**Kick-off: hand exoskeleton for motion input**

University teaching labs and small research groups want to record how a person moves the hand, and to repair the equipment themselves. We will build them a passive hand exoskeleton. It is worn on the right forearm, hand and fingers, the wearer moves it, and it reports the motion of all five digits. It is a cheap product, at 20 a year. Each one is made for a named wearer, whose finger sizes come with the order.

**Wearing**
- Wrist: 30° up and 30° down. Digits: flat open hand to tight fist, fingers spread, thumb across the palm.
- No finger may feel more than 1 N from it.
- Under 300 g in all. The rigid part on the forearm is at most 140 mm long and 75 mm wide. Forearms measure up to 250 mm round.
- It touches bare skin for up to an hour at a time.

**Electronics**
- It carries an Arduino Uno R3, which the labs already program: 68.6 × 53.4 mm, with the USB socket overhanging one short edge by 6.3 mm.
- 5 V from a USB port, 0.35 W.
- A tug on a cable must not reach a connection at the finger.

**Loads it must survive**
- 40 N along a digit, when a finger pulls on a snag.
- 10 N sideways on a finger's mechanism, halfway along it.
- 20 N pressed down on the back of the hand at the knuckles.
- 15 N across the attachment at a finger with the mechanism fully extended.

**Use and care**
- Indoors, but it may lie in a parked car at 50 °C.
- The lab must be able to change a finger's mechanical parts with hex keys, and a failed sensor without soldering.

Our shop has filament and resin printers, a small mill and lathe, a laser cutter and an electronics bench. Outside firms offer sheet metal, moulding, casting, anodising and circuit boards.

**Design reasoning**

## What the hand asks for

I take a tight fist to need these angles from each finger's mechanism: 40° above to 40° below the back of the hand, 85 to 165° at a middle joint, and +65 to −70° at the finger. These are estimates. Nothing drives the joints, so friction and weight are what the wearer feels. The hard loads are the 40 N snag, which tips whatever stands on the hand, and the 15 N at full extension, which acts on a long lever.

## Choosing the layout

| Choice | Taken | Rejected, and why |
|---|---|---|
| Finger mechanism | Two links over the back of each digit, ending in a ring | Hinges beside the knuckles: two 2.2 mm links and two 2.2 mm screw heads put 8.8 mm between neighbouring fingers at their roots, where they can't move apart |
| Sensing | One inertial sensor on each ring | A potentiometer on each of five axes per digit makes 25; the Uno has six analogue inputs |
| Wrist | Two parallel pivots, 27 mm apart | One pivot fixes the hand plate's height; two let it rise or sink by 27 × sin 30° = 13.5 mm |
| Uno | Lengthwise | Crosswise it takes 68.6 + 6.3 = 74.9 mm of the 75 allowed, with no room for walls |
| Making | Filament printing | Moulding needs 12 tools for 20 sets, and ring sizes change with the wearer |

A tray on the forearm carries the Uno. Two side links join it to a domed plate on the back of the hand, and five linkages stand on that plate.

## A linkage that follows a finger

Each linkage starts at a yoke that swivels on the plate for spreading. A cross in the yoke gives sway and lift on two axes that meet. A 60 mm main link leads to the knee, and a pair of 55 mm flat links leads to the ring. From the cross, the ring pivot reaches √(60² + 55² − 2·60·55·cos 165°) = 114 mm with the knee open, and 78 mm with the knee at 85°.

At 180° the two links would lie in line and could fold the wrong way. A dog on each flat link therefore meets a lug on the main link at 165°. With 15 N across the ring the moment is 15 × 55 = 825 N mm. Two dogs at 6.1 mm radius take 68 N each, on 6 mm² of face: 11 MPa.

The main link's stem is 7 mm thick. A 10 N knock at the knee acts 43.8 mm from the fork: 438 N mm / 33.7 mm³ = 13 MPa, along the printed layers.

## Pivots that are tight and still turn

A screw tightened on a plastic joint either clamps it or works loose. So every M4 pivot screw seats metal on metal, at 0.5 N m:

- Yokes and crosses turn on 5.3 mm bushes in 5.5 mm eyes. On a cross the bush is 3.6 mm long, for 0.8 mm of felt, a 2.6 mm arm and 0.2 mm of play.
- Knees and ring pivots turn on 6.35 mm pins in 6.6 mm bores. The wrist has two longer axles of the same kind.

End play would rattle the sensors. Felt washers 1 mm thick, squeezed to 0.8 mm, take it up on the crosses and barrels. They drag with an estimated 5 N mm at a knee, or 5 / 55 = 0.1 N at the ring.

## Materials and processes

| Pieces | Material | Process | What it asks of the shape |
|---|---|---|---|
| Tray | PETG | Printed floor down | Straight strap tunnels, so supports push out |
| Hand plate | PETG | Printed standing on its wrist block | Both domed faces come out smooth |
| Yokes | Aluminium 6061-T6 | Milled | Inner corners of 1.5 mm radius, for a 3 mm cutter |
| Main links | PETG | Printed lying | Layers run along the stem |
| Flat links, side links | PETG | Printed flat, solid | A flat face to lie on |
| Rings, crosses, clamp bars, grip bars, header cover | PETG | Printed | Pivot bores of rings drilled afterwards |
| Pins, axles, bushes | Aluminium 6061-T6 | Turned | Pins and axles keep the bar's diameter |
| Thrust washers | Wool felt, self-adhesive | Laser cut | Plain rings |
| Sensor boards, plug board | FR4 | Etched, soldered | – |

PETG softens near 80 °C; PLA softens at 55 to 60 °C, too close to a hot car. Pivot eyes are drilled to size after printing. Threads in plastic are brass heat-set inserts.

Bought parts are the Uno, 53 M4 button screws, M3 and M2 screws, inserts, pin and socket headers, latching 4-way plugs and sockets, sensor chips, a fuse, flat cable and hook-and-loop tape. A 340 mm strap is 90 mm longer than a 250 mm forearm; the way over the tray takes some of that.

## Five ribbons across a moving wrist

Each sensor needs supply, ground, clock and data. The sensor chips share addresses, so each has its own pair of Uno pins, D2 to D11. The four-core ribbons are plugged into the Uno through a small board under a slotted cover, with a 100 mA resettable fuse.

At the hand's wrist block a clamp bar nips each ribbon by 0.3 mm on a bead. On the tray's block the ribbons slide in 1.4 mm of height, so a bending wrist draws on the loose arches over the Uno. From the hand to its ring each ribbon is at least 30 mm longer than the straight way, for the fist. In the ring a screwed grip bar nips it again, ahead of the plug. The same two M2 screws hold the sensor board down on the bar's raised ends. A glued board would have to be warmed off before a ring could be changed.

## Assembly and repair

1. Fit inserts and felt, then the Uno.
2. Grease the yokes' eyes, where aluminium turns on aluminium. Screw each yoke to the plate while its floor screw can be reached, then add cross and linkage.
3. Join tray and plate with axles and side links.
4. Pass the ribbons through the cover's slots, solder them to the plug board on the bench, glue on the cover, and plug it in.
5. Lay each ribbon in its ring under a loose grip bar. Plug on the sensor board, set its pins into the seat, and screw board and grip down together with a 1.5 mm key.
6. Slip the ribbons into their loops, close the clamp bars and thread the straps.

To change a sensor, undo its two screws, lift it and unplug it.

## Check against the brief

- **Wrist ±30°:** met at the pivots, which each pass 90° both ways; to be tested on a hand with the ribbons in. The plate is not strapped to the hand and slides a little on the skin. The wrist has no sideways pivot.
- **Open hand to fist, spread, thumb across:** a tight fist is not met yet, the rest is to be tested. The little finger's link meets the plate at −39°, one degree short of my estimate, and the thumb's at −29°; if the hand needs more, the plate must be cut back there. The pivots are too wide for a tight fist: over its screw heads a ring pivot is 27.8 + 2 × 2.2 = 32.2 mm wide, so side by side they hold 21 mm fingers 11 mm apart. Narrower or staggered pivots have to be worked out before release.
- **1 N at a finger:** to be tested; estimated 0.7 N at worst from weight and felt, without the ribbon's pull.
- **300 g:** to be weighed; estimated 230 to 260 g.
- **140 × 75 mm on the forearm:** met, 124.7 × 66.4 mm over the wrist screw heads.
- **250 mm forearm:** to be tested; about 60 mm of strap overlap expected.
- **Skin contact for an hour:** to be tested; skin-side edges are eased.
- **Finger sizes:** met. The closed rings are printed to size: 23, 21 and 19 mm for the first wearer.
- **Uno, 5 V, 0.35 W:** the Uno fits. The power is to be measured: an estimated 65 mA × 5 V = 0.325 W, or 0.345 W with the sixth sensor, leaves little margin. With the Uno at its listed 0.25 W and six sensors at 0.02 W each it would be 0.37 W, which is too much, so the Uno's program must let its processor idle between readings.
- **Reports all five digits:** not met yet, and the drift is to be tested. The sensors have no compass, so heading drifts, and there is no reference sensor on the hand, so a digit's motion can't be told from the hand's. The hand plate must carry a sixth sensor, on the free pins D12 and D13, and its ribbon needs a sixth notch under both clamp bars, for which the other five must move closer; with some 4 mA more, the power comes to 69 mA × 5 V = 0.345 W. Its place, clear of linkages thrown back over the plate, and the ways of six ribbons over the wrist have to be worked out. The model below doesn't have this sensor, and can't be released without it. It won't cure the drift: if that spoils a recording, the sensors need a compass.
- **Cable tug:** to be tested at the grips.
- **40 N snag:** to be tested. The yoke's floor keeps only 8.4 − 5.5 = 2.9 mm of width beside its eye. In PETG, which yields near 50 MPa, it would give way at about 20 N, half the snag. With twice that width it would be 5.5 + 2 × 2.9 = 11.3 mm wide, and would meet the fork at full sway. So the yokes are milled from aluminium: 40 × 12.8 = 512 N mm, on 2.9 × 3.2² / 6 = 4.95 mm³, makes 103 MPa, and 6061-T6 yields at about 240 MPa.
- **10 N sideways:** to be tested. The stem is sound at 13 MPa, about a quarter of PETG's yield, but a single flat link standing alone would break near 6 N; the pair relies on its pins, and has to be worked out with them as a frame.
- **20 N at the knuckles:** to be tested on a hand.
- **15 N at full extension:** to be tested. The dog's root corner is estimated at about what the layer bond holds, so there is no margin. That corner must get a fillet, for which the 0.8 mm gap beside the barrel leaves room.
- **50 °C:** PETG keeps its shape, as it softens near 80 °C; the hot-melt glue is to be tested, and whether the clamp and grip screws, which press on plastic, stay tight.
- **Repair:** met with hex keys for each linkage and its ring, as the sensor board comes off with two screws. Spare parts go out with their inserts and felt fitted. Sensors need no soldering. A new ribbon does need soldering.
- **Cheap product:** not costed; parts and work for 20 sets must be added up before release.

One more trade-off: the threaded ends of pins and axles have a wall of (5.3 − 4) / 2 = 0.65 mm, so the screw torque must be kept to 0.5 N m.

design.py (build123d, millimetres) builds the pieces and their assembly, and ends with product, the parts list, where each made piece names the folder of its shop programs. Its other words: bodies: what moves as one, the first standing still; joins: how the copies of a body hold; joints: a tree, each at 0 in the pose drawn; flexible: thin and springy; stops: copies that meet at the end of a range; cables: drawn only; order: each copy with the way it comes from, and how far; show: about six seconds of the product at work; stands: false if it is held, hung or bolted down; mounted: what a wall, door or bench holds; yearly: how many are made in a year; spec: the ratings, loads, sizes and flows of such a product; drives: what moves each axis. Part 1 of 2:

FILE: design.py
"""Printed hand exoskeleton: a forearm tray with an Uno, a hand plate and five passive finger linkages with sensor rings."""
from math import acos, degrees, sqrt
from typing import NamedTuple

from build123d import *


# Screws: ISO 7380 button heads, (thread, head diameter, head height, key)
# Every pivot screw is tightened to 0.5 N m on its bush, pin or axle, metal on metal; the clamp screws take 0.3 N m, the grip screws 0.08
M4, M3 = (4, 7.6, 2.2, 2.5), (3, 5.7, 1.65, 2)
M2 = (2, 3.8, 2, 1.5)  # ISO 4762 socket cap
m4_clear, m4_core, m2_clear = 4.3, 3.3, 2.4
# Every thread in plastic is a slim heat-set brass insert for a hole of d + 1. It is drawn at that size; its knurl is 0.4 larger and melts in
m4_seat, m3_seat, m2_seat, insert_l, short_insert_l, insert_relief = 5, 4, 3, 4, 3, 1
lead_in = 0.3

# Pivots: each eye turns on a bush or a pin
eye_d, bush_d, bush_bore = 5.5, 5.3, 4.1
barrel_bore, pin_d, pin_thread = 6.6, 6.35, 7.5
waist_d, waist_l, waist_ramp = 5, 12, 1.5  # the hinge pin is relieved, and bears at the ends of its barrel
eye_play, head_play = 0.3, 0.2  # round an eye, and under a screw's head
# Thrust washers: self-adhesive soft wool felt (SAE F-13) on the ends of each cross and barrel. It takes up the end play, so that the sensors don't rattle.
# Squeezed by a fifth it presses with 0.05 MPa, 1.6 to 1.8 N; at a friction of 0.35 a pair drags with 4 N mm on a cross and 5 on a barrel, 0.1 N at the finger
felt_t, felt_gap, felt_web = 1, 0.8, 1.4
cross_felt_bore, hinge_felt_bore = 5.4, 6.5
turned_edge = 0.2

# Forearm tray; its floor is z = 0 and the socket edge of the Uno is y = 0
tray_height = 99
tray_w, tray_t, tray_elbow, tray_taper = 59, 7.6, -12.4, 70
tray_corner, skin_edge = 1.5, 0.5
wall_t, wall_h, wall_from, wall_to, wall_slopes = 2, 6, -10, 66, (1, 3)
strap_w, strap_t, strap_l = 20, 1.4, 340  # 50 of overlap are left on a forearm of 260 girth
tunnel_w, tunnel_h, tunnel_z, tunnel_corner, tunnel_lip = 22, 2, -3.8, 0.8, 0.7  # the straps pull on a floor of 2.8 with a rounded lip
tunnel_roof = 1.2  # shuts the arm strap's tunnel off from the Uno's pocket
pocket_depth, pocket_rim, pocket_corner = -tunnel_z - tunnel_h / 2 - tunnel_roof, 1, 2
hollow_w, hollow_l, hollow_y, hollow_floor = 46, 36, 42.5, 2.4  # between the tunnel and the front bosses the pocket goes deeper, to save weight
bay_w, bay_l = 9, 6  # the pocket's bay under the processor's programming header
boss_d, boss_foot, boss_h = 6.6, 8, 4 - pocket_depth  # 4 free under the Uno
rest_d, rest_hole = 4.6, 2.6  # the rest under the empty hole clears the solder tail of the first digital pin
wrist_strap_y, arm_strap_y = 86.5, 11
wrist_loop, arm_loop = (62, 49.5, 22), (68, 61.5, 28)  # width, height, lower radius
wrist_lap, arm_lap = 43, 34  # how high the outer end lies on the loop
strap_shoulder = 3.4
tail_start, tail_radius, tail_turn, tail_l = 18, 50, 38, 28
rib_pitch, rib_gap, rib_h = 2.5, 0.8, 0.3  # the rows of hooks across the free end

# Wrist blocks, clamp bars and side links
block_l, block_w, block_y = 52, 12.5, 106
block_top, block_foot = 8.1, 4.5  # above and below the wrist pivot
pivot_z = block_foot - tray_t
block_ease = 1.5
bar_t, bar_nose, bar_screw_pitch = 5.6, 3, 42
spigot_d, spigot_h, spigot_hole, spigot_play = 7.6, 2.2, 5.4, 0.2  # two spigots on each block locate its bar, and hold its inserts
side_link_l, side_link_w, side_link_t, side_gap = 27, 11, 3.6, 1.4
block_cove = 5.6  # a blend from the tray's block to its floor, so high above the pivot
# An axle like a long hinge pin turns in each block; the screws hold the side links on its spigots, against its shoulders
axle_body, axle_waist_l, axle_play = block_l + 2 * side_gap, 30, 0.2
axle_l = axle_body + 2 * side_link_t
collar_d, collar_l = 10, side_gap - axle_play  # a low collar on each end of a block keeps the side link clear of it

# Hand plate; its origin is on the second wrist axis. It is domed over the back of the hand, rises along the rays of the three long fingers,
# dips between their knuckles, and falls away and thins toward thumb and little finger.
knuckle_y = 75
plate_rays = [(-30, -48), (-18, -34), (-10, -20), (-2, -5), (8, 8), (18, 21), (32, 38)]  # x of each ray, at the wrist and at the knuckles
# y, the top on each ray, and the underside at the left, the crown and the right
plate_rows = [(-2, (-2, 3, 5.5, 6, 5.5, 3, -2), (-4, -1.5, -4)),
              (18, (-3, 2, 3.6, 4.6, 3.8, 2, -2), (-6, 0.5, -6.5)),
              (36, (-2.5, 2.4, 4.2, 6.2, 4.8, 2.6, -1), (-6.5, 1, -7.5)),
              (54, (-3.5, 2, 2.4, 5.4, 2.6, 2.2, -4), (-6, 0.5, -7)),
              (knuckle_y, (-2.5, 1.2, 0.2, 2.8, 0.2, 1.4, -4), (-5.5, -1.5, -6.5)),
              (90, (-3, 0.8, -0.5, 2.2, -0.5, 1, -4.5), (-6, -2.5, -7.5))]
plate_left, plate_right = [(-39, 52), (-25.4, 0)], [(32.5, 58), (31.5, 27), (25, 0)]  # its edges, in arcs from the outer lobes back to the block
plate_corner, plate_edge = 2, 1
lobe_r, scallop_rs, lobe_run_out = 6.5, (10, 6.8), 35  # a round lobe under each long finger's yoke, and a round scallop between each two
pad_d, pad_foot, pad_h = 8.4, 9.4, 2  # each yoke stands on a level pad that hardly rises from the plate

# Universal joint. Its yoke swivels on the plate, round the screw in its floor.
cross_d, cross_l, cross_height = 8.4, 13.4, 12.8
arm_t, arm_w = 2.6, 8.4  # of yoke and fork
arm_out = cross_l / 2 + felt_gap + arm_t
bush_l = felt_gap + arm_t + head_play
yoke_floor, yoke_play, yoke_round = 3.2, 0.15, 1.5
yoke_foot, yoke_heel, yoke_seat_l, yoke_haunch = 10.4, 4.8, 8.4, 3.8  # the foot is bevelled up to each lug's heel, where a lowered fork passes; the floor takes the screw's head
fork_corner, fork_depth, fork_edge = 8.5, 13.6, 0.4

# Main link and flat links
main_l, stem_d, stem_blend, barrel_d, barrel_l = 60, 7, 2, 9.5, 21.8
loop_w, loop_l, loop_top, loop_corner, loop_edge, loop_slot = 8.6, 3, 7.9, 2, 0.5, (4.8, 1.6)
loop_floor, slot_corner = 4.8, 0.4
loop_slit = 0.8  # the ribbon slips in edgewise through one leg, with its plug on
flat_l, flat_t, flat_waist = 55, 2.2, 5.6
flat_gap = barrel_l + 2 * felt_gap
pin_l = flat_gap + 2 * flat_t
# Knee stop: a dog on each flat link passes round the outside of the barrel to a lug on its far side, and keeps the links 15 degrees short of dead centre.
knee_open, dog_arc, dog_r, dog_l = 165, 36, 11, 3.6
lug_r, lug_land, lug_l = 7.2, 10, 3.6

# Rings; the origin is on the pivot. Each is shaped like a signet ring: its closed band widens into the seat of the sensor board.
ring_w, ring_from, ring_drop, ring_wall, ring_round, ring_ease = 7, 2.8, 5.2, 2, 0.9, 0.4
thumb_bore, finger_bore, little_bore = 23, 21, 19  # printed to the wearer's ring sizes
seat_top, seat_belly, seat_w, barrel_flat = 5, 0, 25, 4.5
seat_rows = [(seat_top, 23.4, 22.4, 5), (3.5, 24.6, 23, 5), (seat_belly, seat_w, 22.8, 5)]  # z, width, front and its corner radius
shoulder_rows = [(0.2, 20.8, 5), (0.4, 14.8, 5), (0.6, 11.4, 2.6), (0.8, 10.2, 1.4), (1, ring_from + ring_w, ring_round)]  # share of the way down to the finger's centre, front, corner
neck_drop = 8  # the barrel blends into the back of the band, so far down
eye_room, eye_room_drop, eye_room_lean = barrel_d / 2 + 0.4, 10, 35  # the seat's flanks are set back for the flat links
sensor_y, well_play = 14, 0.3
# Ribbon grip: the ribbon dives into a slot behind the board, runs along the floor of a well in the seat, and turns back up into its plug.
# A bar with two screws nips it by 0.3 on a bead in that floor, so that no pull or bending reaches the plug
well_from, well_to, well_floor = 6.7, 18.6, 0
grip_y, grip_l, grip_w, grip_t, grip_pitch, grip_flare = 13.5, 17.6, 5, 2.8, 12.6, (3, 1.5)  # its screws also hold the sensor board, on the bar's raised ends

# Pin headers, 2.54 pitch with 0.64 square posts
pitch, post, post_down, post_up, header_h = 2.54, 0.64, 6, 3, 2.5
post_hole, post_depth, pad_hole = 1.1, 6.4, 1

# Sensor board
sensor_l, sensor_w, sensor_t, sensor_rows, sensor_pins = 20.6, 15.4, 1.6, 5 * pitch, 8
pair_x = 3 * pitch  # the rear row is two pairs of pins, with the ribbon's socket between them under the board
# JST GH, 4 ways at 1.25: socket SM04B-GHS-TB and latching plug GHR-04V-S, as (width, length, height).
# Its contacts SSHL-002T-P0.2 take 30 to 26 AWG with 0.76 to 1.0 over the insulation. The socket's mouth faces the fingertip
gh_socket, gh_plug, gh_latch, gh_pitch, gh_cavity = (8.25, 4.05, 4.25), (6.25, 5.7, 2.4), (3.2, 5.7, 0.9), 1.25, 1.05
gh_mouth, gh_axis, gh_proud, gh_entry = -1.95, 1.6, 2.2, 1.5  # from the board's middle; cores under the board; plug out of the mouth; cores into the plug

# Arduino Uno R3: outline, holes and headers of the standard, as (x, y) in the tray
uno_l, uno_w, uno_t, uno_hole_d, socket_h = 68.6, 53.4, 1.6, 3.2, 8.5
uno_screws = [(24.13, 13.97), (19.05, 66.04), (-8.89, 66.04)]
uno_free_hole = (-24.13, 15.24)
digital_x, power_x = -24.13, 24.13
digital_rows, power_rows = [(30.23, 10), (54.61, 8)], [(36.83, 8), (57.15, 6)]  # middle, ways
bridge_header, processor_header = (-19.6, 18.6), (-1.3, 64.9)  # the two 2 x 3 programming headers
uno_top, solder_tail = boss_h + uno_t, 2
contact_gap = 0.6  # the socket contacts spring open on the posts

# Ribbon plug: two pin headers and a narrow board under the slotted cover
plug_from, plug_to, plug_w, plug_t, plug_edge = 17.4, 65, 4.4, 1, 1.2
plug_z = uno_top + socket_h + header_h
core_x, core_hole, core_pad_pitch = -1.75, 0.55, 1.2  # from the row of pins
# A tab of the board carries a 3-way socket, which takes 5 V and ground from the nearer programming header, and keys the plug
supply_x, supply_y = bridge_header[0] + pitch / 2 - digital_x, bridge_header[1]
tab_w, tab_l, board_corner, supply_pins = 3, 8, 0.6, 3
tab_end = supply_y + tab_l / 2
cover_wall, cover_play, cover_skirt, cover_room, cover_ledge = 1, 0.3, 7, 2.4, 0.7
slot_first, slot_pitch, slot_count, cover_slot = 62, 8, 6, (1.6, 5)

# Ribbons: four cores of extra-flexible 28 AWG flat cable (40 strands of 0.05), 0.9 over the insulation, split for the last 6 at each end
core_d, notch_pitch, notch_w, notch_depth = 0.9, 7, 4.2, 1
bead_w, bead_h = 0.9, 0.4  # a bead on the hand's block nips each ribbon by 0.3
slide_depth = 0.4  # the ribbons slide in grooves on the tray's block, and draw on their arches over the Uno as the wrist bends
block_flare = (10, 4)  # radius and length: both mouths of each notch and groove are rounded
cores = ["#43276f plastic", "#2c3594 plastic", "#6a4a9c plastic", "#e6e1e8 plastic"]  # supply, clock, data, ground


class Digit(NamedTuple):
    name: str
    x: float  # place of the yoke on the hand plate, and its lean toward the little finger
    y: float
    z: float
    lean: float
    yaw: float
    roll: float
    lift: float
    knee: float
    tilt: float

    @property
    def pose(self):
        return self.yaw, self.roll, self.lift, self.knee, self.tilt


digits = [Digit("thumb", -28, 35, 2.4, -13, 42, -12, -19, 120, 40),
          Digit("index", -34.5, 75.5, 1.8, -6, -6, 2, 16, 119, 12),
          Digit("middle", -5, 79.5, 3.2, 0, -25, 7, 8, 133, -2),
          Digit("ring", 21, 75, 2.1, 7, -33, 10, 14, 109, 17),
          Digit("little", 26, 34, 1.6, 10, -37, 16, 7, 135, 8)]
link_rise, hand_rise = 1, -5

FOOT = (Align.CENTER, Align.CENTER, Align.MIN)
HEAD = (Align.CENTER, Align.CENTER, Align.MAX)
SIDES = (-1, 1)
bar_screws = [(side * bar_screw_pitch / 2, 0) for side in SIDES]
grip_screws = [(side * grip_pitch / 2, 0) for side in SIDES]
spigot_top = block_top + spigot_h
notch_xs = [(i - 2) * notch_pitch for i in range(len(digits))]
slot_ys = [slot_first - i * slot_pitch for i in range(slot_count)]


def row(ways):
    """Places of a header's pins about its middle."""
    return [(i - (ways - 1) / 2) * pitch for i in range(ways)]


front_posts = [(x, sensor_rows / 2) for x in row(sensor_pins)]
rear_posts = [[(side * pair_x + x, -sensor_rows / 2) for x in row(2)] for side in SIDES]
sensor_posts = [*front_posts, *rear_posts[0], *rear_posts[1]]
board_screws = [(x, grip_y - sensor_y) for x, _ in grip_screws]
grip_h = seat_top + header_h - well_floor  # the grip bar's ends reach up to the sensor board
supply_posts = [(supply_x, supply_y + y) for y in row(supply_pins)]


def yoke_seat(digit):
    """Where a yoke stands on the hand plate."""
    return Pos(digit.x, digit.y, digit.z) * Rot(0, digit.lean, 0) * Rot(0, 0, digit.yaw)


def rims(part, radius):
    """The round edges of that radius."""
    return part.edges().filter_by(GeomType.CIRCLE).filter_by(lambda e: abs(e.radius - radius) < 1e-3)


def across(place, reach):
    """Two places on the x axis of a place, left and right, with z pointing outward."""
    return [place * Pos(side * reach, 0, 0) * Rot(0, side * 90, 0) for side in SIDES]


def along(place, reach):
    """The same on its y axis, rear and front."""
    return across(place * Rot(0, 0, 90), reach)


def cross_ends(place, reach):
    """Rear, front, left and right."""
    return along(place, reach) + across(place, reach)


def ray(r, angle):
    return Vector(r, 0).rotate(Axis.Z, angle)


def sector(inner, outer, start, end):
    """A piece of a ring, between two angles."""
    arcs = [Edge.make_three_point_arc(ray(r, start), ray(r, (start + end) / 2), ray(r, end)) for r in (inner, outer)]
    return Face(Wire([*arcs, *[Edge.make_line(ray(inner, angle), ray(outer, angle)) for angle in (start, end)]]))


def ribbon_way(depth, length=block_w, flare=block_flare):
    """The room for one ribbon across a block or bar: so deep above z = 0, with a flared mouth at each end."""
    flare_r, flare_l = flare
    end, throat = length / 2, length / 2 - flare_l
    mouth = depth + flare_r - sqrt(flare_r ** 2 - flare_l ** 2)
    with BuildPart(mode=Mode.PRIVATE) as room:
        with BuildSketch(Plane.YZ):
            with BuildLine():
                Polyline((-end, mouth), (-end, -core_d), (end, -core_d), (end, mouth))
                Line((-throat, depth), (throat, depth))
                for side in SIDES:
                    TangentArc((side * throat, depth), (side * end, mouth), tangent=(side, 0))
            make_face()
        extrude(amount=notch_w / 2, both=True)
    return room.part


def wrist_collars():
    """The collars on both ends of a wrist block, level with its underside."""
    with BuildPart(mode=Mode.PRIVATE) as collars:
        with Locations(*across(Location(), block_l / 2 - skin_edge)):
            Cylinder(collar_d / 2, skin_edge + collar_l, align=FOOT)
        split(bisect_by=Plane.XY.offset(-block_foot))
    return collars.part


def axle_bore():
    """The bore through a wrist block and its collars, with a lead-in at each end."""
    reach = block_l / 2 + collar_l
    with BuildPart(mode=Mode.PRIVATE) as room:
        Cylinder(barrel_bore / 2, 2 * reach, rotation=(0, 90, 0))
        with Locations(*across(Location(), reach)):
            Cone(barrel_bore / 2, barrel_bore / 2 + lead_in, lead_in, align=HEAD)
    return room.part


def make_tray():
    with BuildPart() as tray:
        with BuildSketch():
            half = [(tray_w / 2, tray_elbow), (tray_w / 2, tray_taper), (block_l / 2, block_y - block_w / 2), (block_l / 2, block_y + block_w / 2)]
            plan = Polygon(*half, *[(-x, y) for x, y in reversed(half)], align=None)
            fillet(plan.vertices().group_by(Axis.Y)[0], tray_corner)
        extrude(amount=-tray_t)
        chamfer(tray.edges().group_by(Axis.Z)[0].sort_by(Axis.Y)[-1], block_ease)
        chamfer(tray.edges().group_by(Axis.Z)[0].sort_by(Axis.Y)[:-1], skin_edge)
        # Wrist block, blended into the floor
        with BuildSketch(Plane.YZ):
            with Locations((block_y - block_w / 2, pivot_z)):
                Rectangle(block_w, block_top, align=Align.MIN)
                Polygon((0, 0), (0, block_cove), (-block_cove, 0), align=None)
        extrude(amount=block_l / 2, both=True)
        # Side walls, sloped at both ends
        with BuildSketch(Plane.YZ.offset(tray_w / 2), Plane.YZ.offset(wall_t - tray_w / 2)):
            Polygon((wall_from, 0), (wall_to + wall_slopes[1], 0), (wall_to, wall_h), (wall_from + wall_slopes[0], wall_h), align=None)
        extrude(amount=-wall_t)
        # Room for the solder tails, and three bosses with inserts
        with BuildSketch():
            with Locations((0, (uno_l - pitch) / 2)):
                RectangleRounded(uno_w - 2 * pocket_rim, uno_l - pitch - 2 * pocket_rim, pocket_corner)
            with Locations(processor_header):
                RectangleRounded(bay_w, bay_l, pocket_rim)
        extrude(amount=-pocket_depth, mode=Mode.SUBTRACT)
        with BuildSketch():
            with Locations((0, hollow_y)):
                RectangleRounded(hollow_w, hollow_l, 2 * pocket_corner)
        extrude(amount=hollow_floor - tray_t, mode=Mode.SUBTRACT)
        with Locations(*[(x, y, boss_h) for x, y in uno_screws]):
            Cylinder(boss_d / 2, boss_h, align=HEAD)
            with Locations((0, 0, -boss_h)):
                Cylinder(boss_foot / 2, pocket_depth, align=HEAD)
            CounterSinkHole(m3_seat / 2, m3_seat / 2 + lead_in, short_insert_l + insert_relief, 90)
        with Locations((*uno_free_hole, boss_h)):
            Cylinder(rest_d / 2, boss_h + pocket_depth, align=HEAD)
            with Locations((-rest_d / 4, 0, -boss_h)):
                Box(rest_d / 2, rest_d, pocket_depth, align=HEAD)
            Cylinder(rest_hole / 2, boss_h + pocket_depth, align=HEAD, mode=Mode.SUBTRACT)
        # Strap tunnels
        with BuildSketch(Plane.YZ):
            with Locations((wrist_strap_y, tunnel_z), (arm_strap_y, tunnel_z)):
                RectangleRounded(tunnel_w, tunnel_h, tunnel_corner)
        extrude(amount=tray_w / 2, both=True, mode=Mode.SUBTRACT)
        fillet([edge for side in tray.faces().filter_by(lambda f: abs(f.center().X) > block_l / 2) for mouth in side.inner_wires() for edge in mouth.edges()], tunnel_lip)
        # Clamp inserts, wrist pivots and the ribbons' grooves
        with Locations(*[(x, block_y, pivot_z + spigot_top) for x, _ in bar_screws]):
            Cylinder(spigot_d / 2, spigot_h, align=HEAD)
            CounterSinkHole(m4_seat / 2, m4_seat / 2 + lead_in, spigot_hole, 90)
        with Locations((0, block_y, pivot_z)):
            add(wrist_collars())
            add(axle_bore(), mode=Mode.SUBTRACT)
        with Locations(*[(x, block_y, pivot_z + block_top) for x in notch_xs]):
            add(ribbon_way(slide_depth), rotation=(0, 180, 0), mode=Mode.SUBTRACT)
    return tray.part


def plate_section(y, tops, unders):
    """The hand plate's blank, cut across at y."""
    xs = [wrist + (knuckle - wrist) * y / knuckle_y for wrist, knuckle in plate_rays]
    top = [Vector(x, y, z) for x, z in zip(xs, tops)]
    under = [Vector(x, y, z) for x, z in zip(xs[::len(xs) // 2], unders)]
    curves = [Edge.make_spline(points, parameters=[(x - xs[0]) / (xs[-1] - xs[0]) for x in at]) for points, at in ((top, xs), (under, xs[::len(xs) // 2]))]
    return Face(Wire([*curves, *[Edge.make_line(top[end], under[end]) for end in (0, -1)]]))


def plate_outline():
    """Three lobes and two scallops across the knuckles, and a flowing edge back to the block on each side."""
    lobes = [Vector(digit.x, digit.y) for digit in digits[1:4]]
    first = lobes[0] + ray(lobe_r, 180)
    turns = []  # where each scallop leaves and meets its lobes
    for a, b, r in zip(lobes, lobes[1:], scallop_rs):
        centre = a + (b - a).normalized().rotate(Axis.Z, degrees(acos((b - a).length / 2 / (lobe_r + r)))) * (lobe_r + r)
        turns += [lobe + (centre - lobe).normalized() * lobe_r for lobe in (a, b)]
    with BuildSketch(mode=Mode.PRIVATE) as plan:
        with BuildLine():
            for heading, ends in (((0, -1), plate_left), ((0, 1), [*turns, lobes[-1] + ray(lobe_r, lobe_run_out), *plate_right])):
                start = first
                for end in ends:
                    arc = TangentArc(start, end, tangent=heading)
                    start, heading = arc @ 1, arc % 1
            Line(plate_left[-1], plate_right[-1])
        make_face()
        fillet(vertices().group_by(Axis.Y)[0], plate_corner)
    return plan.face()


def make_hand_plate():
    with BuildPart() as plate:
        loft([plate_section(*row) for row in plate_rows])
        extrude(plate_outline(), amount=2 * block_top, both=True, mode=Mode.INTERSECT)
        fillet([edge for face in plate.faces().sort_by(SortBy.AREA)[-2:] for edge in face.edges()], plate_edge)
        # Wrist block, with its lower edges eased for the skin
        with BuildSketch(Plane.YZ):
            with Locations((0, (block_top - block_foot) / 2)):
                block = Rectangle(block_w, block_top + block_foot)
            chamfer(block.vertices().group_by(Axis.Y)[0], block_ease)
        extrude(amount=block_l / 2, both=True)
        add(wrist_collars())
        add(axle_bore(), mode=Mode.SUBTRACT)
        with Locations(*[(x, 0, spigot_top) for x, _ in bar_screws]):
            Cylinder(spigot_d / 2, spigot_h, align=HEAD)
            CounterSinkHole(m4_seat / 2, m4_seat / 2 + lead_in, spigot_hole, 90)
        with Locations(*[(x, 0, block_top) for x in notch_xs]):
            add(ribbon_way(0), rotation=(0, 180, 0), mode=Mode.SUBTRACT)
            Box(len(cores) * core_d, bead_w, bead_h, align=FOOT)
        # A level pad for each yoke, and a hole for its insert
        with Locations(*[yoke_seat(digit) for digit in digits]):
            Cone(pad_foot / 2, pad_d / 2, pad_h, align=HEAD)
            CounterSinkHole(m4_seat / 2, m4_seat / 2 + lead_in, 2 * insert_l, 90)
    return plate.part


def make_clamp_bar():
    with BuildPart() as bar:
        Box(block_l, block_w, bar_t, align=FOOT)
        fillet(bar.edges().filter_by(Axis.X).group_by(Axis.Z)[-1].sort_by(Axis.Y)[-1], bar_nose)
        with Locations(*[(x, 0) for x in notch_xs]):
            add(ribbon_way(notch_depth), mode=Mode.SUBTRACT)
        with Locations(*bar_screws):
            Cylinder(m4_clear / 2, bar_t, align=FOOT, mode=Mode.SUBTRACT)
            Cylinder(spigot_d / 2 + spigot_play, spigot_h, align=FOOT, mode=Mode.SUBTRACT)
        chamfer([*rims(bar, m4_clear / 2).group_by(Axis.Z)[-1], *rims(bar, spigot_d / 2 + spigot_play).group_by(Axis.Z)[0]], lead_in)
    return bar.part


def make_side_link():
    """A plain flat bar with round ends."""
    with BuildPart() as link:
        with BuildSketch(Plane.YZ):
            SlotCenterToCenter(side_link_l, side_link_w)
            with GridLocations(side_link_l, 0, 2, 1):
                Circle(eye_d / 2, mode=Mode.SUBTRACT)
        extrude(amount=side_link_t / 2, both=True)
        chamfer([edge for face in link.faces().filter_by(Axis.X) for edge in face.outer_wire().edges()], lead_in)
    return link.part


def make_yoke():
    """A U of one width, with flat faces down to its foot."""
    with BuildPart() as yoke:
        height = cross_height + arm_w / 2
        with BuildSketch(Plane.YZ):
            inside = arm_out - arm_t
            half = [(yoke_foot / 2, 0), (arm_out, yoke_heel), (arm_out, height), (inside, height), (inside, yoke_floor + yoke_haunch), (yoke_seat_l / 2, yoke_floor)]
            side = Polygon(*half, *[(-y, z) for y, z in reversed(half)], align=None)
            fillet(side.vertices().filter_by(lambda v: v.Y < cross_height), yoke_round)
        extrude(amount=arm_w / 2, both=True)
        chamfer(yoke.faces().filter_by(Axis.X).edges().filter_by(lambda e: e.center().Z < height - lead_in), lead_in)
        # Round lugs with their eyes
        with BuildSketch(Plane.XZ):
            Rectangle(arm_w, cross_height, align=(Align.CENTER, Align.MIN))
            with Locations((0, cross_height)):
                Circle(arm_w / 2)
                Circle(eye_d / 2, mode=Mode.SUBTRACT)
        extrude(amount=arm_out, both=True, mode=Mode.INTERSECT)
        chamfer(rims(yoke, eye_d / 2).filter_by(lambda e: abs(e.arc_center.Y) > arm_out - lead_in), lead_in)
        # The swivel's eye
        with Locations(Rot(180, 0, 0)):
            CounterSinkHole(eye_d / 2, eye_d / 2 + lead_in, yoke_floor, 90)
    return yoke.part


def felt_washer(bore):
    with BuildPart() as washer:
        with BuildSketch():
            Circle(bore / 2 + felt_web)
            Circle(bore / 2, mode=Mode.SUBTRACT)
        extrude(amount=felt_t)
    return washer.part


def make_cross_washer():
    return felt_washer(cross_felt_bore)


def make_hinge_washer():
    return felt_washer(hinge_felt_bore)


def make_cross():
    with BuildPart() as cross:
        barrels = [(0, 90, 0), (90, 0, 0)]
        for turn in barrels:
            Cylinder(cross_d / 2, cross_l, rotation=turn)
        chamfer(rims(cross, cross_d / 2), lead_in)  # a lead-in between the arms
        for turn in barrels:
            Cylinder(m4_seat / 2, cross_l, rotation=turn, mode=Mode.SUBTRACT)
        chamfer(rims(cross, m4_seat / 2), lead_in)
    return cross.part


def make_main_link():
    with BuildPart() as link:
        # Stem and barrel, blended
        with BuildSketch(Plane.XZ.offset(-main_l)):
            Circle(stem_d / 2)
        extrude(amount=main_l - fork_depth - arm_t / 2)
        with Locations((0, main_l)):
            Cylinder(barrel_d / 2, barrel_l, rotation=(0, 90, 90))
        fillet(link.edges().filter_by(GeomType.BSPLINE), stem_blend)
        # Fork
        with BuildPart():
            with BuildSketch():
                with Locations((0, fork_depth + arm_t)):
                    RectangleRounded(2 * arm_out, 3 * fork_depth, fork_corner, align=(Align.CENTER, Align.MAX))
                with Locations((0, fork_depth)):
                    RectangleRounded(2 * (arm_out - arm_t), 4 * fork_depth, fork_corner - arm_t, align=(Align.CENTER, Align.MAX), mode=Mode.SUBTRACT)
            extrude(amount=arm_w / 2, both=True)
            chamfer(faces().filter_by(Axis.Z).edges().filter_by(lambda e: e.bounding_box().max.Y > 0), fork_edge)
            with BuildSketch(Plane.YZ):
                Rectangle(fork_depth + arm_t, arm_w, align=(Align.MIN, Align.CENTER))
                Circle(arm_w / 2)
                Circle(eye_d / 2, mode=Mode.SUBTRACT)
            extrude(amount=arm_out, both=True, mode=Mode.INTERSECT)
        chamfer(rims(link, eye_d / 2).filter_by(lambda e: abs(e.arc_center.X) > arm_out - lead_in), lead_in)
        # Loop for the ribbon
        with BuildPart():
            with BuildSketch(Plane.XZ.offset(-main_l)):
                RectangleRounded(loop_w, loop_top, loop_corner, align=(Align.CENTER, Align.MIN))
            extrude(amount=loop_l / 2, both=True)
            fillet(faces().filter_by(Axis.Y).edges(), loop_edge)
            with BuildSketch(Plane.XZ.offset(-main_l)):
                with Locations((0, loop_floor + loop_slot[1] / 2)):
                    RectangleRounded(*loop_slot, slot_corner)
                    Rectangle(loop_w, loop_slit, align=(Align.MIN, Align.CENTER))
            extrude(amount=loop_l, both=True, mode=Mode.SUBTRACT)
        # A lug for the dog at each end of the barrel, its back tangent to it
        flank = knee_open - 180 + dog_arc / 2
        back = flank + lug_land + degrees(acos(barrel_d / 2 / lug_r))
        with BuildSketch(Plane.YZ.offset(barrel_l / 2 - lug_l), Plane.YZ.offset(-barrel_l / 2)):
            with Locations((main_l, 0)):
                Polygon((0, 0), ray(lug_r, flank), ray(lug_r, flank + lug_land), ray(barrel_d / 2, back), align=None)
        extrude(amount=lug_l)
        with Locations((0, main_l)):
            Cylinder(barrel_bore / 2, barrel_l, rotation=(0, 90, 0), mode=Mode.SUBTRACT)
        chamfer(rims(link, barrel_bore / 2).filter_by(lambda e: abs(e.arc_center.X) > barrel_l / 2 - lead_in), lead_in)
    return link.part


def make_flat_link():
    """Its dog points along +x, beside the upper eye."""
    eye, waist, half = barrel_d / 2, flat_waist / 2, flat_l / 2
    flank = (half ** 2 + waist ** 2 - eye ** 2) / (2 * (eye - waist))  # the hollow flanks run into the eyes
    share = eye / (eye + flank)
    x, y = half * (1 - share), (flank + waist) * share
    with BuildPart() as link:
        with BuildSketch(Plane.YZ):
            with BuildLine():
                for side in SIDES:
                    ThreePointArc((-x, side * y), (0, side * waist), (x, side * y))
                    ThreePointArc((side * x, -y), (side * (half + eye), 0), (side * x, y))
            make_face()
            with GridLocations(flat_l, 0, 2, 1):
                Circle(eye_d / 2, mode=Mode.SUBTRACT)
        extrude(amount=flat_t / 2, both=True)
        chamfer(link.faces().sort_by(Axis.X)[0].outer_wire().edges(), lead_in)
        with BuildSketch(Plane.YZ.offset(flat_t / 2)):
            with Locations((-half, 0)):
                add(sector(eye + eye_play, dog_r, -dog_arc / 2, dog_arc / 2))
        extrude(amount=dog_l)
    return link.part


def ring_section(z, width, front, corner):
    """A ring, cut level at z."""
    with BuildSketch(Plane.XY.offset(z), mode=Mode.PRIVATE) as section:
        with Locations((0, ring_from)):
            Rectangle(width, front - ring_from, align=(Align.CENTER, Align.MIN))
        fillet(vertices().group_by(Axis.Y)[-1], corner)
        fillet(vertices().group_by(Axis.Y)[0], ring_round)
    return section.sketch.face()


def ring_for(bore):
    """A finger ring with its pivot barrel, and the seat of the sensor board in front."""
    centre, outside = -ring_drop - bore / 2, bore + 2 * ring_wall
    shoulders = [(seat_belly + (centre - seat_belly) * k, seat_w + (outside - seat_w) * k, front, corner) for k, front, corner in shoulder_rows]
    finger = Axis((0, 0, centre), (0, 1, 0))
    with BuildPart() as ring:
        # The lower half of the band, and the shoulders that rise from it into the seat
        with BuildSketch(Plane.XY.offset(centre)):
            with Locations((0, ring_from)):
                half = Rectangle(outside / 2, ring_w, align=Align.MIN)
            fillet(half.vertices().group_by(Axis.X)[-1], ring_round)
        revolve(axis=finger, revolution_arc=180)
        loft([ring_section(*row) for row in seat_rows + shoulders])
        # Room for the flat links, and the neck under the barrel
        with BuildSketch(Plane.YZ.offset(barrel_l / 2), Plane.YZ.offset(-barrel_l / 2 - ring_w)):
            top = (eye_room, 0) + ray(2 * seat_top, 90 - eye_room_lean)
            Polygon((0, -2 * eye_room_drop), (ring_from, -eye_room_drop), (eye_room, -eye_room / 2), (eye_room, 0), top, (0, top.Y), align=None)
        extrude(amount=ring_w, mode=Mode.SUBTRACT)
        with BuildSketch(Plane.YZ):
            Polygon((0, barrel_d / 2), ray(barrel_d / 2, -120), (ring_from, -neck_drop), (ring_from + ring_round, -neck_drop), (ring_from + ring_round, seat_top), (ring_from, seat_top), align=None)
        extrude(amount=barrel_l / 2, both=True)
        # The bore, eased on both sides of the band
        with BuildSketch(Plane.XY.offset(centre)):
            half = [(bore / 2, ring_w / 2 - ring_round), (bore / 2 + ring_ease, ring_w / 2 + ring_round), (bore / 2 + ring_ease, bore), (0, bore)]
            with Locations((0, ring_from + ring_w / 2)):
                Polygon(*half, *[(r, -y) for r, y in reversed(half)], align=None)
        revolve(axis=finger, mode=Mode.SUBTRACT)
        # The ribbon's slot; the round of the barrel is its rear wall
        with Locations((0, 0, well_floor - notch_depth)):
            Box(notch_w, 2 * well_to, barrel_d, align=FOOT, mode=Mode.SUBTRACT)
        Cylinder(barrel_d / 2, barrel_l, rotation=(0, 90, 0))
        Cylinder(barrel_bore / 2, barrel_l, rotation=(0, 90, 0), mode=Mode.SUBTRACT)
        chamfer(rims(ring, barrel_bore / 2), lead_in)
        split(bisect_by=Plane.XZ.offset(barrel_flat), keep=Keep.BOTTOM)
        # Holes for the header pins, and a well for socket, plug and grip
        with Locations(*[(x, sensor_y + y, seat_top) for x, y in sensor_posts]):
            Cylinder(post_hole / 2, post_depth, align=HEAD, mode=Mode.SUBTRACT)
        with BuildSketch(Plane.XY.offset(well_floor)):
            with Locations((0, (well_from + well_to) / 2)):
                Rectangle(gh_socket[0] + 2 * well_play, well_to - well_from)
            with Locations((0, grip_y)):
                SlotOverall(grip_l + 2 * well_play, grip_w + 2 * well_play)
        extrude(amount=seat_top - well_floor, mode=Mode.SUBTRACT)
        # The bead, and holes for the grip's inserts
        with Locations((0, grip_y, well_floor - notch_depth)):
            Box(notch_w, bead_w, bead_h, align=FOOT)
        with Locations(*[(x, grip_y, well_floor) for x, _ in grip_screws]):
            CounterSinkHole(m2_seat / 2, m2_seat / 2 + lead_in, short_insert_l + insert_relief, 90)
    return ring.part


def make_thumb_ring():
    return ring_for(thumb_bore)


def make_finger_ring():
    return ring_for(finger_bore)


def make_little_ring():
    return ring_for(little_bore)


def make_grip_bar():
    """Its raised ends carry the sensor board, with the ribbon's socket and plug between them."""
    with BuildPart() as bar:
        with BuildSketch():
            SlotOverall(grip_l, grip_w)
            with Locations(*grip_screws):
                Circle(m2_clear / 2, mode=Mode.SUBTRACT)
        extrude(amount=grip_h)
        chamfer(bar.faces().sort_by(Axis.Z)[-1].outer_wire().edges(), lead_in)
        with Locations((0, 0, grip_t)):
            Box(gh_socket[0] + 2 * well_play, 2 * grip_w, grip_h, align=FOOT, mode=Mode.SUBTRACT)
        add(ribbon_way(0, grip_w, grip_flare), mode=Mode.SUBTRACT)
    return bar.part


def make_header_cover():
    """Its origin is on the row of pins, at the underside of the plug board."""
    length, top = plug_to - plug_from + 2 * cover_play, plug_t + cover_room + cover_wall
    width = plug_w + 2 * cover_play
    with BuildPart() as cover:
        with Locations((plug_edge - plug_w / 2, (plug_from + plug_to) / 2, -cover_skirt)):
            Box(width + 2 * cover_wall, length + 2 * cover_wall, cover_skirt + top, align=FOOT)
            chamfer(cover.edges().group_by(Axis.Z)[-1], lead_in)
            Box(width, length, cover_skirt + plug_t, align=FOOT, mode=Mode.SUBTRACT)
            Box(width - 2 * cover_ledge, length - 2 * cover_ledge, cover_skirt + top - cover_wall, align=FOOT, mode=Mode.SUBTRACT)
        with Locations(*[(core_x, y, top) for y in slot_ys]):
            Box(*cover_slot, cover_wall, align=HEAD, mode=Mode.SUBTRACT)
        # A gap in the skirt for the board's tab
        with Locations((plug_edge, plug_from - cover_play, -cover_skirt)):
            Box(supply_x, tab_end - plug_from + 2 * cover_play, cover_skirt + plug_t, align=Align.MIN, mode=Mode.SUBTRACT)
    return cover.part


def shouldered_pin(length, body_l, relieved_l):
    """A pin with a tapped spigot at each end, relieved in its middle and drilled through."""
    with BuildPart() as pin:
        Cylinder(bush_d / 2, length)
        chamfer(pin.edges().filter_by(GeomType.CIRCLE), turned_edge)
        Cylinder(pin_d / 2, body_l)
        with BuildSketch(Plane.XZ):
            half = [(waist_d / 2, relieved_l / 2), (pin_d / 2, relieved_l / 2 + waist_ramp)]
            Polygon(*half, *[(r, -z) for r, z in reversed(half)], align=None)
        revolve(axis=Axis.Z, mode=Mode.SUBTRACT)
        Cylinder(m4_core / 2, length, mode=Mode.SUBTRACT)
        with Locations(*[(0, 0, side * (length - pin_thread) / 2) for side in SIDES]):
            Cylinder(M4[0] / 2, pin_thread, mode=Mode.SUBTRACT)
    return pin.part


def make_hinge_pin():
    """The flat links sit on its two spigots, and the screws seat on their ends."""
    return shouldered_pin(pin_l, flat_gap, waist_l)


def make_wrist_axle():
    """The side links sit on its two spigots, and the screws seat on their ends."""
    return shouldered_pin(axle_l, axle_body, axle_waist_l)


def make_cross_bush():
    """It stands on an insert, and its screw is tightened on it."""
    with BuildPart() as bush:
        Cylinder(bush_d / 2, bush_l, align=FOOT)
        chamfer(bush.edges().sort_by(Axis.Z)[0], turned_edge)
        Cylinder(bush_bore / 2, bush_l, align=FOOT, mode=Mode.SUBTRACT)
    return bush.part


def make_sensor_board():
    with BuildPart() as board:
        with BuildSketch():
            Rectangle(sensor_l, sensor_w)
            with Locations(*sensor_posts):
                Circle(pad_hole / 2, mode=Mode.SUBTRACT)
            with Locations(*board_screws):
                Circle(m2_clear / 2, mode=Mode.SUBTRACT)
        extrude(amount=sensor_t)
    return board.part


def core_pads(i):
    """Where the four cores of a ribbon are soldered into the plug board."""
    return [(core_x, slot_ys[i] + (1.5 - k) * core_pad_pitch) for k in range(len(cores))]


def plug_outline():
    """A strip along the digital header, with the tab at its rear end."""
    left, tab_in, tab_out, tab_from = plug_edge - plug_w, supply_x - tab_w / 2, supply_x + tab_w / 2, supply_y - tab_l / 2
    with BuildSketch(mode=Mode.PRIVATE) as plan:
        corners = Polygon((left, plug_from), (tab_in, plug_from), (tab_in, tab_from), (tab_out, tab_from), (tab_out, tab_end),
                          (plug_edge, tab_end), (plug_edge, plug_to), (left, plug_to), align=None).vertices()
        fillet([corners.sort_by_distance(inside)[0] for inside in ((tab_in, plug_from), (plug_edge, tab_end))], board_corner)
    return plan.face()


def make_plug_board():
    with BuildPart() as board:
        with BuildSketch():
            add(plug_outline())
            with Locations(*[(0, middle + y) for middle, ways in digital_rows for y in row(ways)], *supply_posts):
                Circle(pad_hole / 2, mode=Mode.SUBTRACT)
            with Locations(*[pad for i in range(len(digits)) for pad in core_pads(i)]):
                Circle(core_hole / 2, mode=Mode.SUBTRACT)
        extrude(amount=plug_t)
    return board.part


# Bought parts

def make_screw(size, length):
    d, head_d, head_h, key = size
    with BuildPart() as screw:
        with BuildSketch(Plane.XZ):
            with BuildLine():
                Polyline((0.2 * head_d, head_h), (0, head_h), (0, -length), (0.39 * d, -length), (d / 2, 0.12 * d - length), (d / 2, 0), (head_d / 2, 0), (head_d / 2, 0.15 * head_h))
                RadiusArc((head_d / 2, 0.15 * head_h), (0.2 * head_d, head_h), -0.6 * head_d)
            make_face()
        revolve(axis=Axis.Z)
        with BuildSketch(Plane.XY.offset(head_h)):
            RegularPolygon(key / 2, 6, major_radius=False)
        extrude(amount=-0.6 * head_h, mode=Mode.SUBTRACT)
    return screw.part


def make_cap_screw(size, length):
    d, head_d, head_h, key = size
    with BuildPart() as screw:
        Cylinder(head_d / 2, head_h, align=FOOT)
        Cylinder(d / 2, length, align=HEAD)
        ends = screw.edges().filter_by(GeomType.CIRCLE).sort_by(Axis.Z)
        chamfer([ends[0], ends[-1]], 0.1 * d)
        with BuildSketch(Plane.XY.offset(head_h)):
            RegularPolygon(key / 2, 6, major_radius=False)
        extrude(amount=-0.55 * head_h, mode=Mode.SUBTRACT)
    return screw.part


def make_insert(size, seat, length):
    with BuildPart() as insert:
        Cylinder(seat / 2, length, align=HEAD)
        Cylinder(size[0] / 2, length, align=HEAD, mode=Mode.SUBTRACT)
    return insert.part


def gh_housing():
    """The plug with its latch, which keys it; the socket's mouth is y = 0, and the cores lie at z = 0."""
    with BuildPart(mode=Mode.PRIVATE) as housing:
        with Locations((0, gh_plug[1] / 2 - gh_proud)):
            Box(*gh_plug)
            with Locations((0, 0, -gh_plug[2] / 2)):
                Box(*gh_latch, align=HEAD)
    return housing.part


def make_ribbon_socket():
    with BuildPart() as socket:
        with Locations((0, gh_socket[1] / 2, gh_axis)):
            Box(*gh_socket, align=HEAD)
        add(gh_housing(), mode=Mode.SUBTRACT)
    return socket.part


def make_ribbon_plug():
    with BuildPart() as plug:
        add(gh_housing())
        with Locations((0, gh_entry / 2 - gh_proud)):
            with GridLocations(gh_pitch, 0, len(cores), 1):
                Box(gh_cavity, gh_entry, gh_cavity, mode=Mode.SUBTRACT)
    return plug.part


def make_supply_socket():
    """Its origin is at the underside of the plug board."""
    with BuildPart() as socket:
        Box(pitch, supply_pins * pitch, socket_h, align=HEAD)
        with Locations(*[(0, y, -socket_h) for y in row(supply_pins)]):
            Box(contact_gap, contact_gap, post_down + 0.5, align=FOOT, mode=Mode.SUBTRACT)
    return socket.part


def make_supply_tails():
    with BuildPart() as tails:
        with Locations(*[(0, y) for y in row(supply_pins)]):
            Box(post, post, solder_tail, align=FOOT)
    return tails.part


def make_header_strip(ways):
    with BuildPart() as strip:
        with BuildSketch():
            with GridLocations(pitch, 0, ways, 1):
                Rectangle(pitch, pitch)
                Rectangle(post, post, mode=Mode.SUBTRACT)
        extrude(amount=header_h)
    return strip.part


def make_header_pins(ways):
    with BuildPart() as pins:
        with Locations(*[(x, 0, -post_down) for x in row(ways)]):
            Box(post, post, post_down + header_h + post_up, align=FOOT)
    return pins.part


def make_uno_board():
    half, edge = uno_w / 2, uno_l - pitch
    with BuildPart() as board:
        with BuildSketch():
            Polygon((-half, 0), (half, 0), (half, edge), (24.1, edge), (21.6, uno_l), (-11.2, uno_l), (-13.8, edge), (-25.1, edge), (-half, 64.5), align=None)
            with Locations(*uno_screws, uno_free_hole):
                Circle(uno_hole_d / 2, mode=Mode.SUBTRACT)
        extrude(amount=-uno_t)
    return board.part


dip_x, dip_y, dip_pins = 9.6, 46.4, 14
jack_x, usb_x, reset_at, cans = 18.8, -11.5, (-22.8, 6), [(16.8, 26), (16.8, 19)]
program_headers = [Location(bridge_header), Location(processor_header, 90)]


def make_uno_plastics():
    """Sockets, processor, barrel jack and chips of the Uno."""
    with BuildPart() as parts:
        for x, rows in ((digital_x, digital_rows), (power_x, power_rows)):
            for middle, ways in rows:
                with Locations((x, middle)):
                    Box(pitch, ways * pitch, socket_h, align=FOOT)
                with Locations(*[(x, middle + y, socket_h) for y in row(ways)]):
                    Box(contact_gap, contact_gap, post_down + 0.5, align=HEAD, mode=Mode.SUBTRACT)
                    Box(1.4, 1.4, 0.8, align=HEAD, mode=Mode.SUBTRACT)
        with Locations((dip_x, dip_y)):
            Box(10, dip_pins * pitch, 3.6, align=FOOT)
            Box(7, dip_pins * pitch - 0.8, 7.4, align=FOOT)
            with Locations(*[(0, y, 7.4) for y in (-10, 10, dip_pins * pitch / 2 - 0.4)]):  # two dimples, and the notch at pin 1
                Cylinder(1, 0.3, align=HEAD, mode=Mode.SUBTRACT)
        # Barrel jack for a 5.5 x 2.1 plug
        with BuildSketch(Plane.XZ.offset(1.8)):
            with Locations((jack_x, 0)):
                Rectangle(9, 6.5, align=(Align.CENTER, Align.MIN))
            with Locations((jack_x, 6.5)):
                Circle(4.1)
        extrude(amount=-12.7)
        with Locations((jack_x, -0.05)):
            Box(9, 3.5, 11, align=FOOT)
        with BuildSketch(Plane.XZ.offset(1.8)):
            with Locations((jack_x, 6.5)):
                Circle(3.15)
                Circle(1, mode=Mode.SUBTRACT)
        extrude(amount=-10, mode=Mode.SUBTRACT)
        # USB bridge, comparator, regulators, switch transistor and diode: x, y, width, length, height
        for x, y, *size in [(-8.8, 20, 5, 5, 1), (5.6, 19, 3, 3, 1), (10.6, 22.4, 2.8, 3, 1.1), (8.8, 8.2, 6.5, 3.5, 1.6), (-0.5, 8.3, 2.9, 1.4, 1), (23.4, 21.8, 2.6, 4.4, 2.1), (-15.4, 12, 1.6, 3, 1)]:
            with Locations((x, y)):
                Box(*size, align=FOOT)
        with Locations(*cans):
            Box(6.6, 6.6, 1, align=FOOT)
        with Locations(*program_headers):
            Box(2 * pitch, 3 * pitch, header_h, align=FOOT)
            with GridLocations(pitch, pitch, 2, 3):
                Box(post, post, header_h, align=FOOT, mode=Mode.SUBTRACT)
    return parts.part


def make_uno_metals():
    """USB socket, reset button, crystal, capacitors, pins and small parts of the Uno."""
    with BuildPart() as parts:
        # USB type B socket
        with Locations((usb_x, 1.8)):
            Box(12, 16.2, 10.9, align=FOOT)
        with BuildSketch(Plane.XZ.offset(6.3)):
            with Locations((usb_x, 5.6)):
                mouth = Rectangle(8.45, 7.78)
                chamfer(mouth.vertices().group_by(Axis.Y)[-1], 1.4)
                Rectangle(5.6, 3.2, mode=Mode.SUBTRACT)
        extrude(amount=-9, mode=Mode.SUBTRACT)
        with Locations(reset_at):
            Box(6.2, 6.2, 2.6, align=FOOT)
            Cylinder(1.6, 3.6, align=FOOT)
        with BuildSketch():
            with Locations((-0.5, 18.6)):
                SlotOverall(11, 4.4, rotation=90)
        extrude(amount=3.5)
        with Locations(*[(x, y, 1) for x, y in cans]):
            Cylinder(3.15, 4.6, align=FOOT)
        with Locations(*program_headers):
            with GridLocations(pitch, pitch, 2, 3):
                Box(post, post, socket_h, align=FOOT)
                with Locations((0, 0, -uno_t)):
                    Box(post, post, solder_tail, align=HEAD)
        with Locations(*[(dip_x + side * 3.8, dip_y + y, 3.6) for side in SIDES for y in row(dip_pins)]):
            Box(0.6, 1.2, 2.2, align=FOOT)
        # Regulator tab, fuse, resonator and resistor arrays: x, y, width, length, height
        for x, y, *size in [(9, 4.7, 3.2, 2.6, 0.4), (-0.2, 3.7, 3.4, 4.6, 1), (1.4, 41.5, 1.4, 3.2, 0.9), (-8.4, 12.6, 3.2, 1.6, 0.6), (-15, 22, 1.6, 3.2, 0.6), (1.5, 27.4, 3.2, 1.6, 0.6)]:
            with Locations((x, y)):
                Box(*size, align=FOOT)
        # Lamps and chip capacitors
        with Locations((-15.2, 27.8), (-9.6, 27.8), (-7.3, 27.8), (-10, 58), (-3.4, 27.4), (6.5, 11.6), (8.8, 11.6), (11.1, 11.6), (11, 18.4), (-17.9, 3), (-17.9, 7), (19, 34), (19, 42)):
            Box(0.8, 2, 0.7, align=FOOT)
    return parts.part

def strap_for(loop, lap, tail):
    """Hook-and-loop tape, closed round the arm and lapped over itself; its origin is in the middle of its tunnel."""
    width, height, lower = loop
    bottom = -strap_t / 2 - height
    with BuildPart() as strap:
        with BuildSketch(Plane.XZ):
            with Locations((0, strap_t / 2)):
                band = Rectangle(width, height, align=(Align.CENTER, Align.MAX))
            fillet(band.vertices().group_by(Axis.Y)[0], lower)
            top = fillet(vertices().group_by(Axis.Y)[-1], strap_shoulder)
            with BuildSketch():  # the outer layer; on the wrist it leaves the loop as the free end
                add(offset(top, strap_t, mode=Mode.PRIVATE))
                with Locations((-width, bottom)):
                    Rectangle(width if tail else 2 * width, lap, align=Align.MIN, mode=Mode.INTERSECT)
            add(offset(top, -strap_t, mode=Mode.PRIVATE), mode=Mode.SUBTRACT)
        extrude(amount=strap_w / 2, both=True)
        if tail:
            with BuildSketch(Plane.XY.offset(bottom)):
                with BuildLine() as run:
                    Line((0, 0), (tail_start, 0))
                    bend = JernArc((tail_start, 0), (1, 0), tail_radius, -tail_turn)
                    PolarLine(bend @ 1, tail_l, -tail_turn)
                trace(line_width=strap_w)
            extrude(amount=strap_t)
            path = run.wire()
            rows = [1 - k * rib_pitch / path.length for k in range(1, int((path.length - width / 2) / rib_pitch))]
            with Locations(*[Plane(path @ u + (0, 0, bottom + strap_t), x_dir=path % u, z_dir=(0, 0, 1)) for u in rows]):
                Box(rib_gap, strap_w + 1, rib_h, align=HEAD, mode=Mode.SUBTRACT)
    return strap.part


def make_wrist_strap():
    return strap_for(wrist_loop, wrist_lap, True)


def make_arm_strap():
    return strap_for(arm_loop, arm_lap, False)


# Where everything stands

TRAY = Pos(0, 0, tray_height)
UNO = TRAY * Pos(0, 0, uno_top)
PLUG = TRAY * Pos(digital_x, 0, plug_z)
BLOCK = TRAY * Pos(0, block_y, pivot_z)
WRIST = BLOCK * Rot(link_rise, 0, 0)
HAND = WRIST * Pos(0, side_link_l) * Rot(hand_rise - link_rise, 0, 0)
SEATS = [HAND * yoke_seat(d) for d in digits]
YOKES = [seat * Pos(0, 0, yoke_play) for seat in SEATS]
CROSSES = [yoke * Pos(0, 0, cross_height) * Rot(0, d.roll, 0) for yoke, d in zip(YOKES, digits)]
MAINS = [cross * Rot(d.lift, 0, 0) for cross, d in zip(CROSSES, digits)]
KNEES = [main * Pos(0, main_l) * Rot(d.knee - 180, 0, 0) for main, d in zip(MAINS, digits)]
RINGS = [knee * Pos(0, flat_l) * Rot(d.tilt, 0, 0) for knee, d in zip(KNEES, digits)]
SENSORS = [ring * Pos(0, sensor_y, seat_top + header_h) for ring in RINGS]
HEADERS = [sensor * Pos(0, sensor_rows / 2, -header_h) for sensor in SENSORS]
PAIRS = [sensor * Pos(side * pair_x, -sensor_rows / 2, -header_h) for sensor in SENSORS for side in SIDES]
SOCKETS = [sensor * Pos(0, gh_mouth, -gh_axis) * Rot(0, 0, 180) for sensor in SENSORS]
GRIPS = [ring * Pos(0, grip_y, well_floor) for ring in RINGS]
long_header, short_header = [PLUG * Pos(0, middle, -header_h) * Rot(0, 0, 90) for middle, _ in digital_rows]


def point(place, *at):
    return [round(v, 4) for v in (place * Pos(*at or (0, 0, 0))).position]


def way(place, *direction):
    return [round(v, 5) for v in (place * Pos(*direction)).position - place.position]


# The free run of each ribbon: over the tray, over the hand plate, over its main link, and between its flat links.
# From the hand's block to its ring it is 30 or more longer than the straight way through its loop, and so passes round the linkage in a tight fist.
over_tray = [[(-23, 65, 28), (-17, 73, 31), (-12, 82, 24), (-14, 92, 8)],
             [(-21, 57, 30), (-13, 64, 33), (-6, 78, 24), (-5, 88, 10)],
             [(-18, 49, 34), (-10, 56, 36), (-4, 67, 27), (-1, 79, 16), (0, 91, 8)],
             [(-19, 42, 33), (-10, 50, 36), (-4, 57, 33), (2, 69, 25), (6, 88, 10)],
             [(-16, 35, 34), (-6, 42, 37), (2, 50, 36), (8, 62, 32), (11, 74, 25), (14, 89, 10)]]
over_hand = [[(-18, 19, 15), (-27, 25, 29), (-34, 29, 33)],
             [(-9, 26, 10), (-14, 38, 23), (-20, 41, 41), (-25, 54, 54)],
             [(-2, 20, 17), (-6, 27, 36), (-8, 35, 47), (-5, 53, 52)],
             [(7, 22, 8.5), (11, 45, 7.5), (15, 57, 16), (19, 64, 25)],
             [(14, 18, 14), (15, 24, 24), (20, 29, 31)]]
over_link = [[(-2, 4, 18), (-1, 24, 11), (0, 42, 6)],
             [(10, 14, 28), (6, 27, 16), (2, 43, 6)],
             [(3, 4, 33), (-1, 28, 18), (0, 46, 8)],
             [(1, -2, 24), (-1, 13, 29), (-1, 39, 10)],
             [(-6, 7, 30), (-3, 25, 27), (0, 45, 10)]]
over_knee = [[(16, 19), (36, 10)], [(16, 19), (40, 18)], [(14, 19), (40, 17)], [(6, 13), (34, 22)], [(5, 11), (33, 20)]]
over_ring = (3, 10)
wrist_sag = [1.5, 1.5, 1.5, -2, 1.5]


def ribbon(i):
    """The four cores of one digit's ribbon, from the plug board to the plug at its sensor board."""
    name, x, notch_z = digits[i].name, notch_xs[i], block_top + core_d / 2
    loop_z, throat = loop_floor + loop_slot[1] / 2, block_w / 2 - block_flare[1]
    ahead, back, up, down = (0, 1, 0), (0, -1, 0), (0, 0, 1), (0, 0, -1)
    # In the ring: down the slot, along the well's floor under the grip, and back into the plug
    slot_y, plug_y, low, high = barrel_d / 2 + 0.6 * core_d, sensor_y + gh_mouth + gh_proud, well_floor - notch_depth / 2, seat_top + header_h - gh_axis
    bend, turn_y = (high - low) / 2, plug_y + core_d / 2
    in_ring = [((slot_y, low + bend), down, core_d), ((slot_y + bend, low), ahead, core_d), ((turn_y, low), ahead, core_d),
               ((turn_y + bend, low + bend), up, (core_d + gh_pitch) / 2), ((turn_y, high), back, gh_pitch), ((plug_y - gh_entry, high), back, gh_pitch)]
    # body, place, point, direction (None: free), distance between the cores
    stations = [("forearm", PLUG, (core_x, slot_ys[i], plug_t), up, core_pad_pitch),
                ("forearm", PLUG, (core_x, slot_ys[i], plug_t + cover_room + 2 * cover_wall), up, core_d),
                *[("forearm", TRAY, at, None, core_d) for at in over_tray[i]],
                *[("forearm", BLOCK, (x, y, notch_z), ahead, core_d) for y in (-block_w / 2, throat)],
                ("wrist", WRIST, (x, side_link_l / 2, notch_z - wrist_sag[i]), ahead, core_d),
                *[("hand", HAND, (x, y, notch_z), ahead, core_d) for y in (-throat, block_w / 2)],
                *[("hand", HAND, at, None, core_d) for at in over_hand[i]],
                *[(f"{name} main link", MAINS[i], at, None, core_d) for at in over_link[i]],
                *[(f"{name} main link", MAINS[i], (0, main_l + side * loop_l, loop_z), ahead, core_d) for side in SIDES],
                *[(f"{name} flat links", KNEES[i], (0, *at), None, core_d) for at in over_knee[i]],
                (f"{name} ring", RINGS[i], (0, *over_ring), None, core_d),
                *[(f"{name} ring", RINGS[i], (0, *at), fixed, spacing) for at, fixed, spacing in in_ring]]
    spots = [Vector(point(place, *at)) for _, place, at, _, _ in stations]
    runs = [[] for _ in cores]
    for n, (body, place, _, fixed, spacing) in enumerate(stations):
        heading = Vector(way(place, *fixed)) if fixed else (spots[n + 1] - spots[n]).normalized() + (spots[n] - spots[n - 1]).normalized()
        heading = heading.normalized()
        if place is PLUG:
            width = Vector(0, -1, 0)
        elif place is TRAY or place is HAND:
            width = heading.cross(Vector(way(place, *up))).normalized()
        else:
            width = Vector(way(place, 1, 0, 0))
            width = (width - heading * width.dot(heading)).normalized()
        for k, run in enumerate(runs):
            run.append([body, spots[n] + width * (k - 1.5) * spacing, heading])
    runs = [[[body, [round(v, 2) for v in at], [round(v, 3) for v in heading]] for body, at, heading in run] for run in runs]
    return [{"d": core_d, "finish": finish, "through": run} for finish, run in zip(cores, runs)]


if __name__ == "__main__":
    screw_6, screw_8 = make_screw(M4, 6), make_screw(M4, 8)
    uno_screw, uno_insert, insert = make_screw(M3, 5), make_insert(M3, m3_seat, short_insert_l), make_insert(M4, m4_seat, insert_l)
    grip_bar, grip_screw, grip_insert = make_grip_bar(), make_cap_screw(M2, 12), make_insert(M2, m2_seat, short_insert_l)
    bar, side_link, axle = make_clamp_bar(), make_side_link(), make_wrist_axle()
    yoke, cross, bush, main_link, flat_link, pin = make_yoke(), make_cross(), make_cross_bush(), make_main_link(), make_flat_link(), make_hinge_pin()
    cross_washer, hinge_washer = make_cross_washer(), make_hinge_washer()
    finger_ring, sensor, strip, pins = make_finger_ring(), make_sensor_board(), make_header_strip(sensor_pins), make_header_pins(sensor_pins)
    pair_strip, pair_pins, socket, plug = make_header_strip(2), make_header_pins(2), make_ribbon_socket(), make_ribbon_plug()
    hinges = [place for knee in KNEES for place in (knee, knee * Pos(0, flat_l))]
    wrist_axes = [WRIST, WRIST * Pos(0, side_link_l)]
    assembly = Compound(children=[
        TRAY * make_tray(),  # Forearm tray-1
        HAND * make_hand_plate(),  # Hand plate-1
        *[block * Pos(0, 0, block_top) * bar for block in (BLOCK, HAND)],  # Clamp bar
        *[block * Pos(x, y, spigot_top) * insert for block in (BLOCK, HAND) for x, y in bar_screws],  # Clamp insert
        *[block * Pos(x, y, block_top + bar_t) * screw_8 for block in (BLOCK, HAND) for x, y in bar_screws],  # Clamp screw
        *[WRIST * Pos(side * (axle_body + side_link_t) / 2, side_link_l / 2) * side_link for side in SIDES],  # Side link
        *[place * Rot(0, 90, 0) * axle for place in wrist_axes],  # Wrist axle
        *[place * screw_6 for axis in wrist_axes for place in across(axis, axle_l / 2)],  # Wrist screw
        *[place * insert for place in SEATS],  # Yoke insert
        *[place * bush for place in SEATS],  # Yoke bush
        *[place * yoke for place in YOKES],  # Yoke
        *[place * Pos(0, 0, bush_l) * screw_8 for place in SEATS],  # Yoke screw
        *[place * cross for place in CROSSES],  # Cross
        *[place * insert for centre in CROSSES for place in cross_ends(centre, cross_l / 2)],  # Cross insert
        *[place * cross_washer for centre in CROSSES for place in cross_ends(centre, cross_l / 2)],  # Cross washer
        *[place * bush for centre in CROSSES for place in cross_ends(centre, cross_l / 2)],  # Cross bush
        *[place * screw_8 for centre in CROSSES for place in cross_ends(centre, cross_l / 2 + bush_l)],  # Cross screw
        *[place * main_link for place in MAINS],  # Main link
        *[place * Rot(0, 90, 0) * pin for place in hinges],  # Hinge pin
        *[place * hinge_washer for main, ring in zip(MAINS, RINGS) for barrel in (main * Pos(0, main_l), ring) for place in across(barrel, barrel_l / 2)],  # Hinge washer
        *[knee * Rot(0, turn, 0) * Pos(-(flat_gap + flat_t) / 2, flat_l / 2) * flat_link for knee in KNEES for turn in (0, 180)],  # Flat link
        *[place * screw_6 for hinge in hinges for place in across(hinge, pin_l / 2)],  # Hinge screw
        RINGS[0] * make_thumb_ring(),  # Thumb ring-1
        *[place * finger_ring for place in RINGS[1:4]],  # Finger ring
        RINGS[4] * make_little_ring(),  # Little ring-1
        *[place * Pos(x, y) * grip_insert for place in GRIPS for x, y in grip_screws],  # Grip insert
        *[place * grip_bar for place in GRIPS],  # Grip bar
        *[place * Pos(x, y, grip_h + sensor_t) * grip_screw for place in GRIPS for x, y in grip_screws],  # Grip screw
        *[place * sensor for place in SENSORS],  # Sensor board
        *[place * socket for place in SOCKETS],  # Ribbon socket
        *[place * plug for place in SOCKETS],  # Ribbon plug
        *[place * pair_strip for place in PAIRS],  # Short header strip
        *[place * pair_pins for place in PAIRS],  # Short header pins
        *[place * strip for place in HEADERS + [short_header]],  # Header strip
        *[place * pins for place in HEADERS + [short_header]],  # Header pins
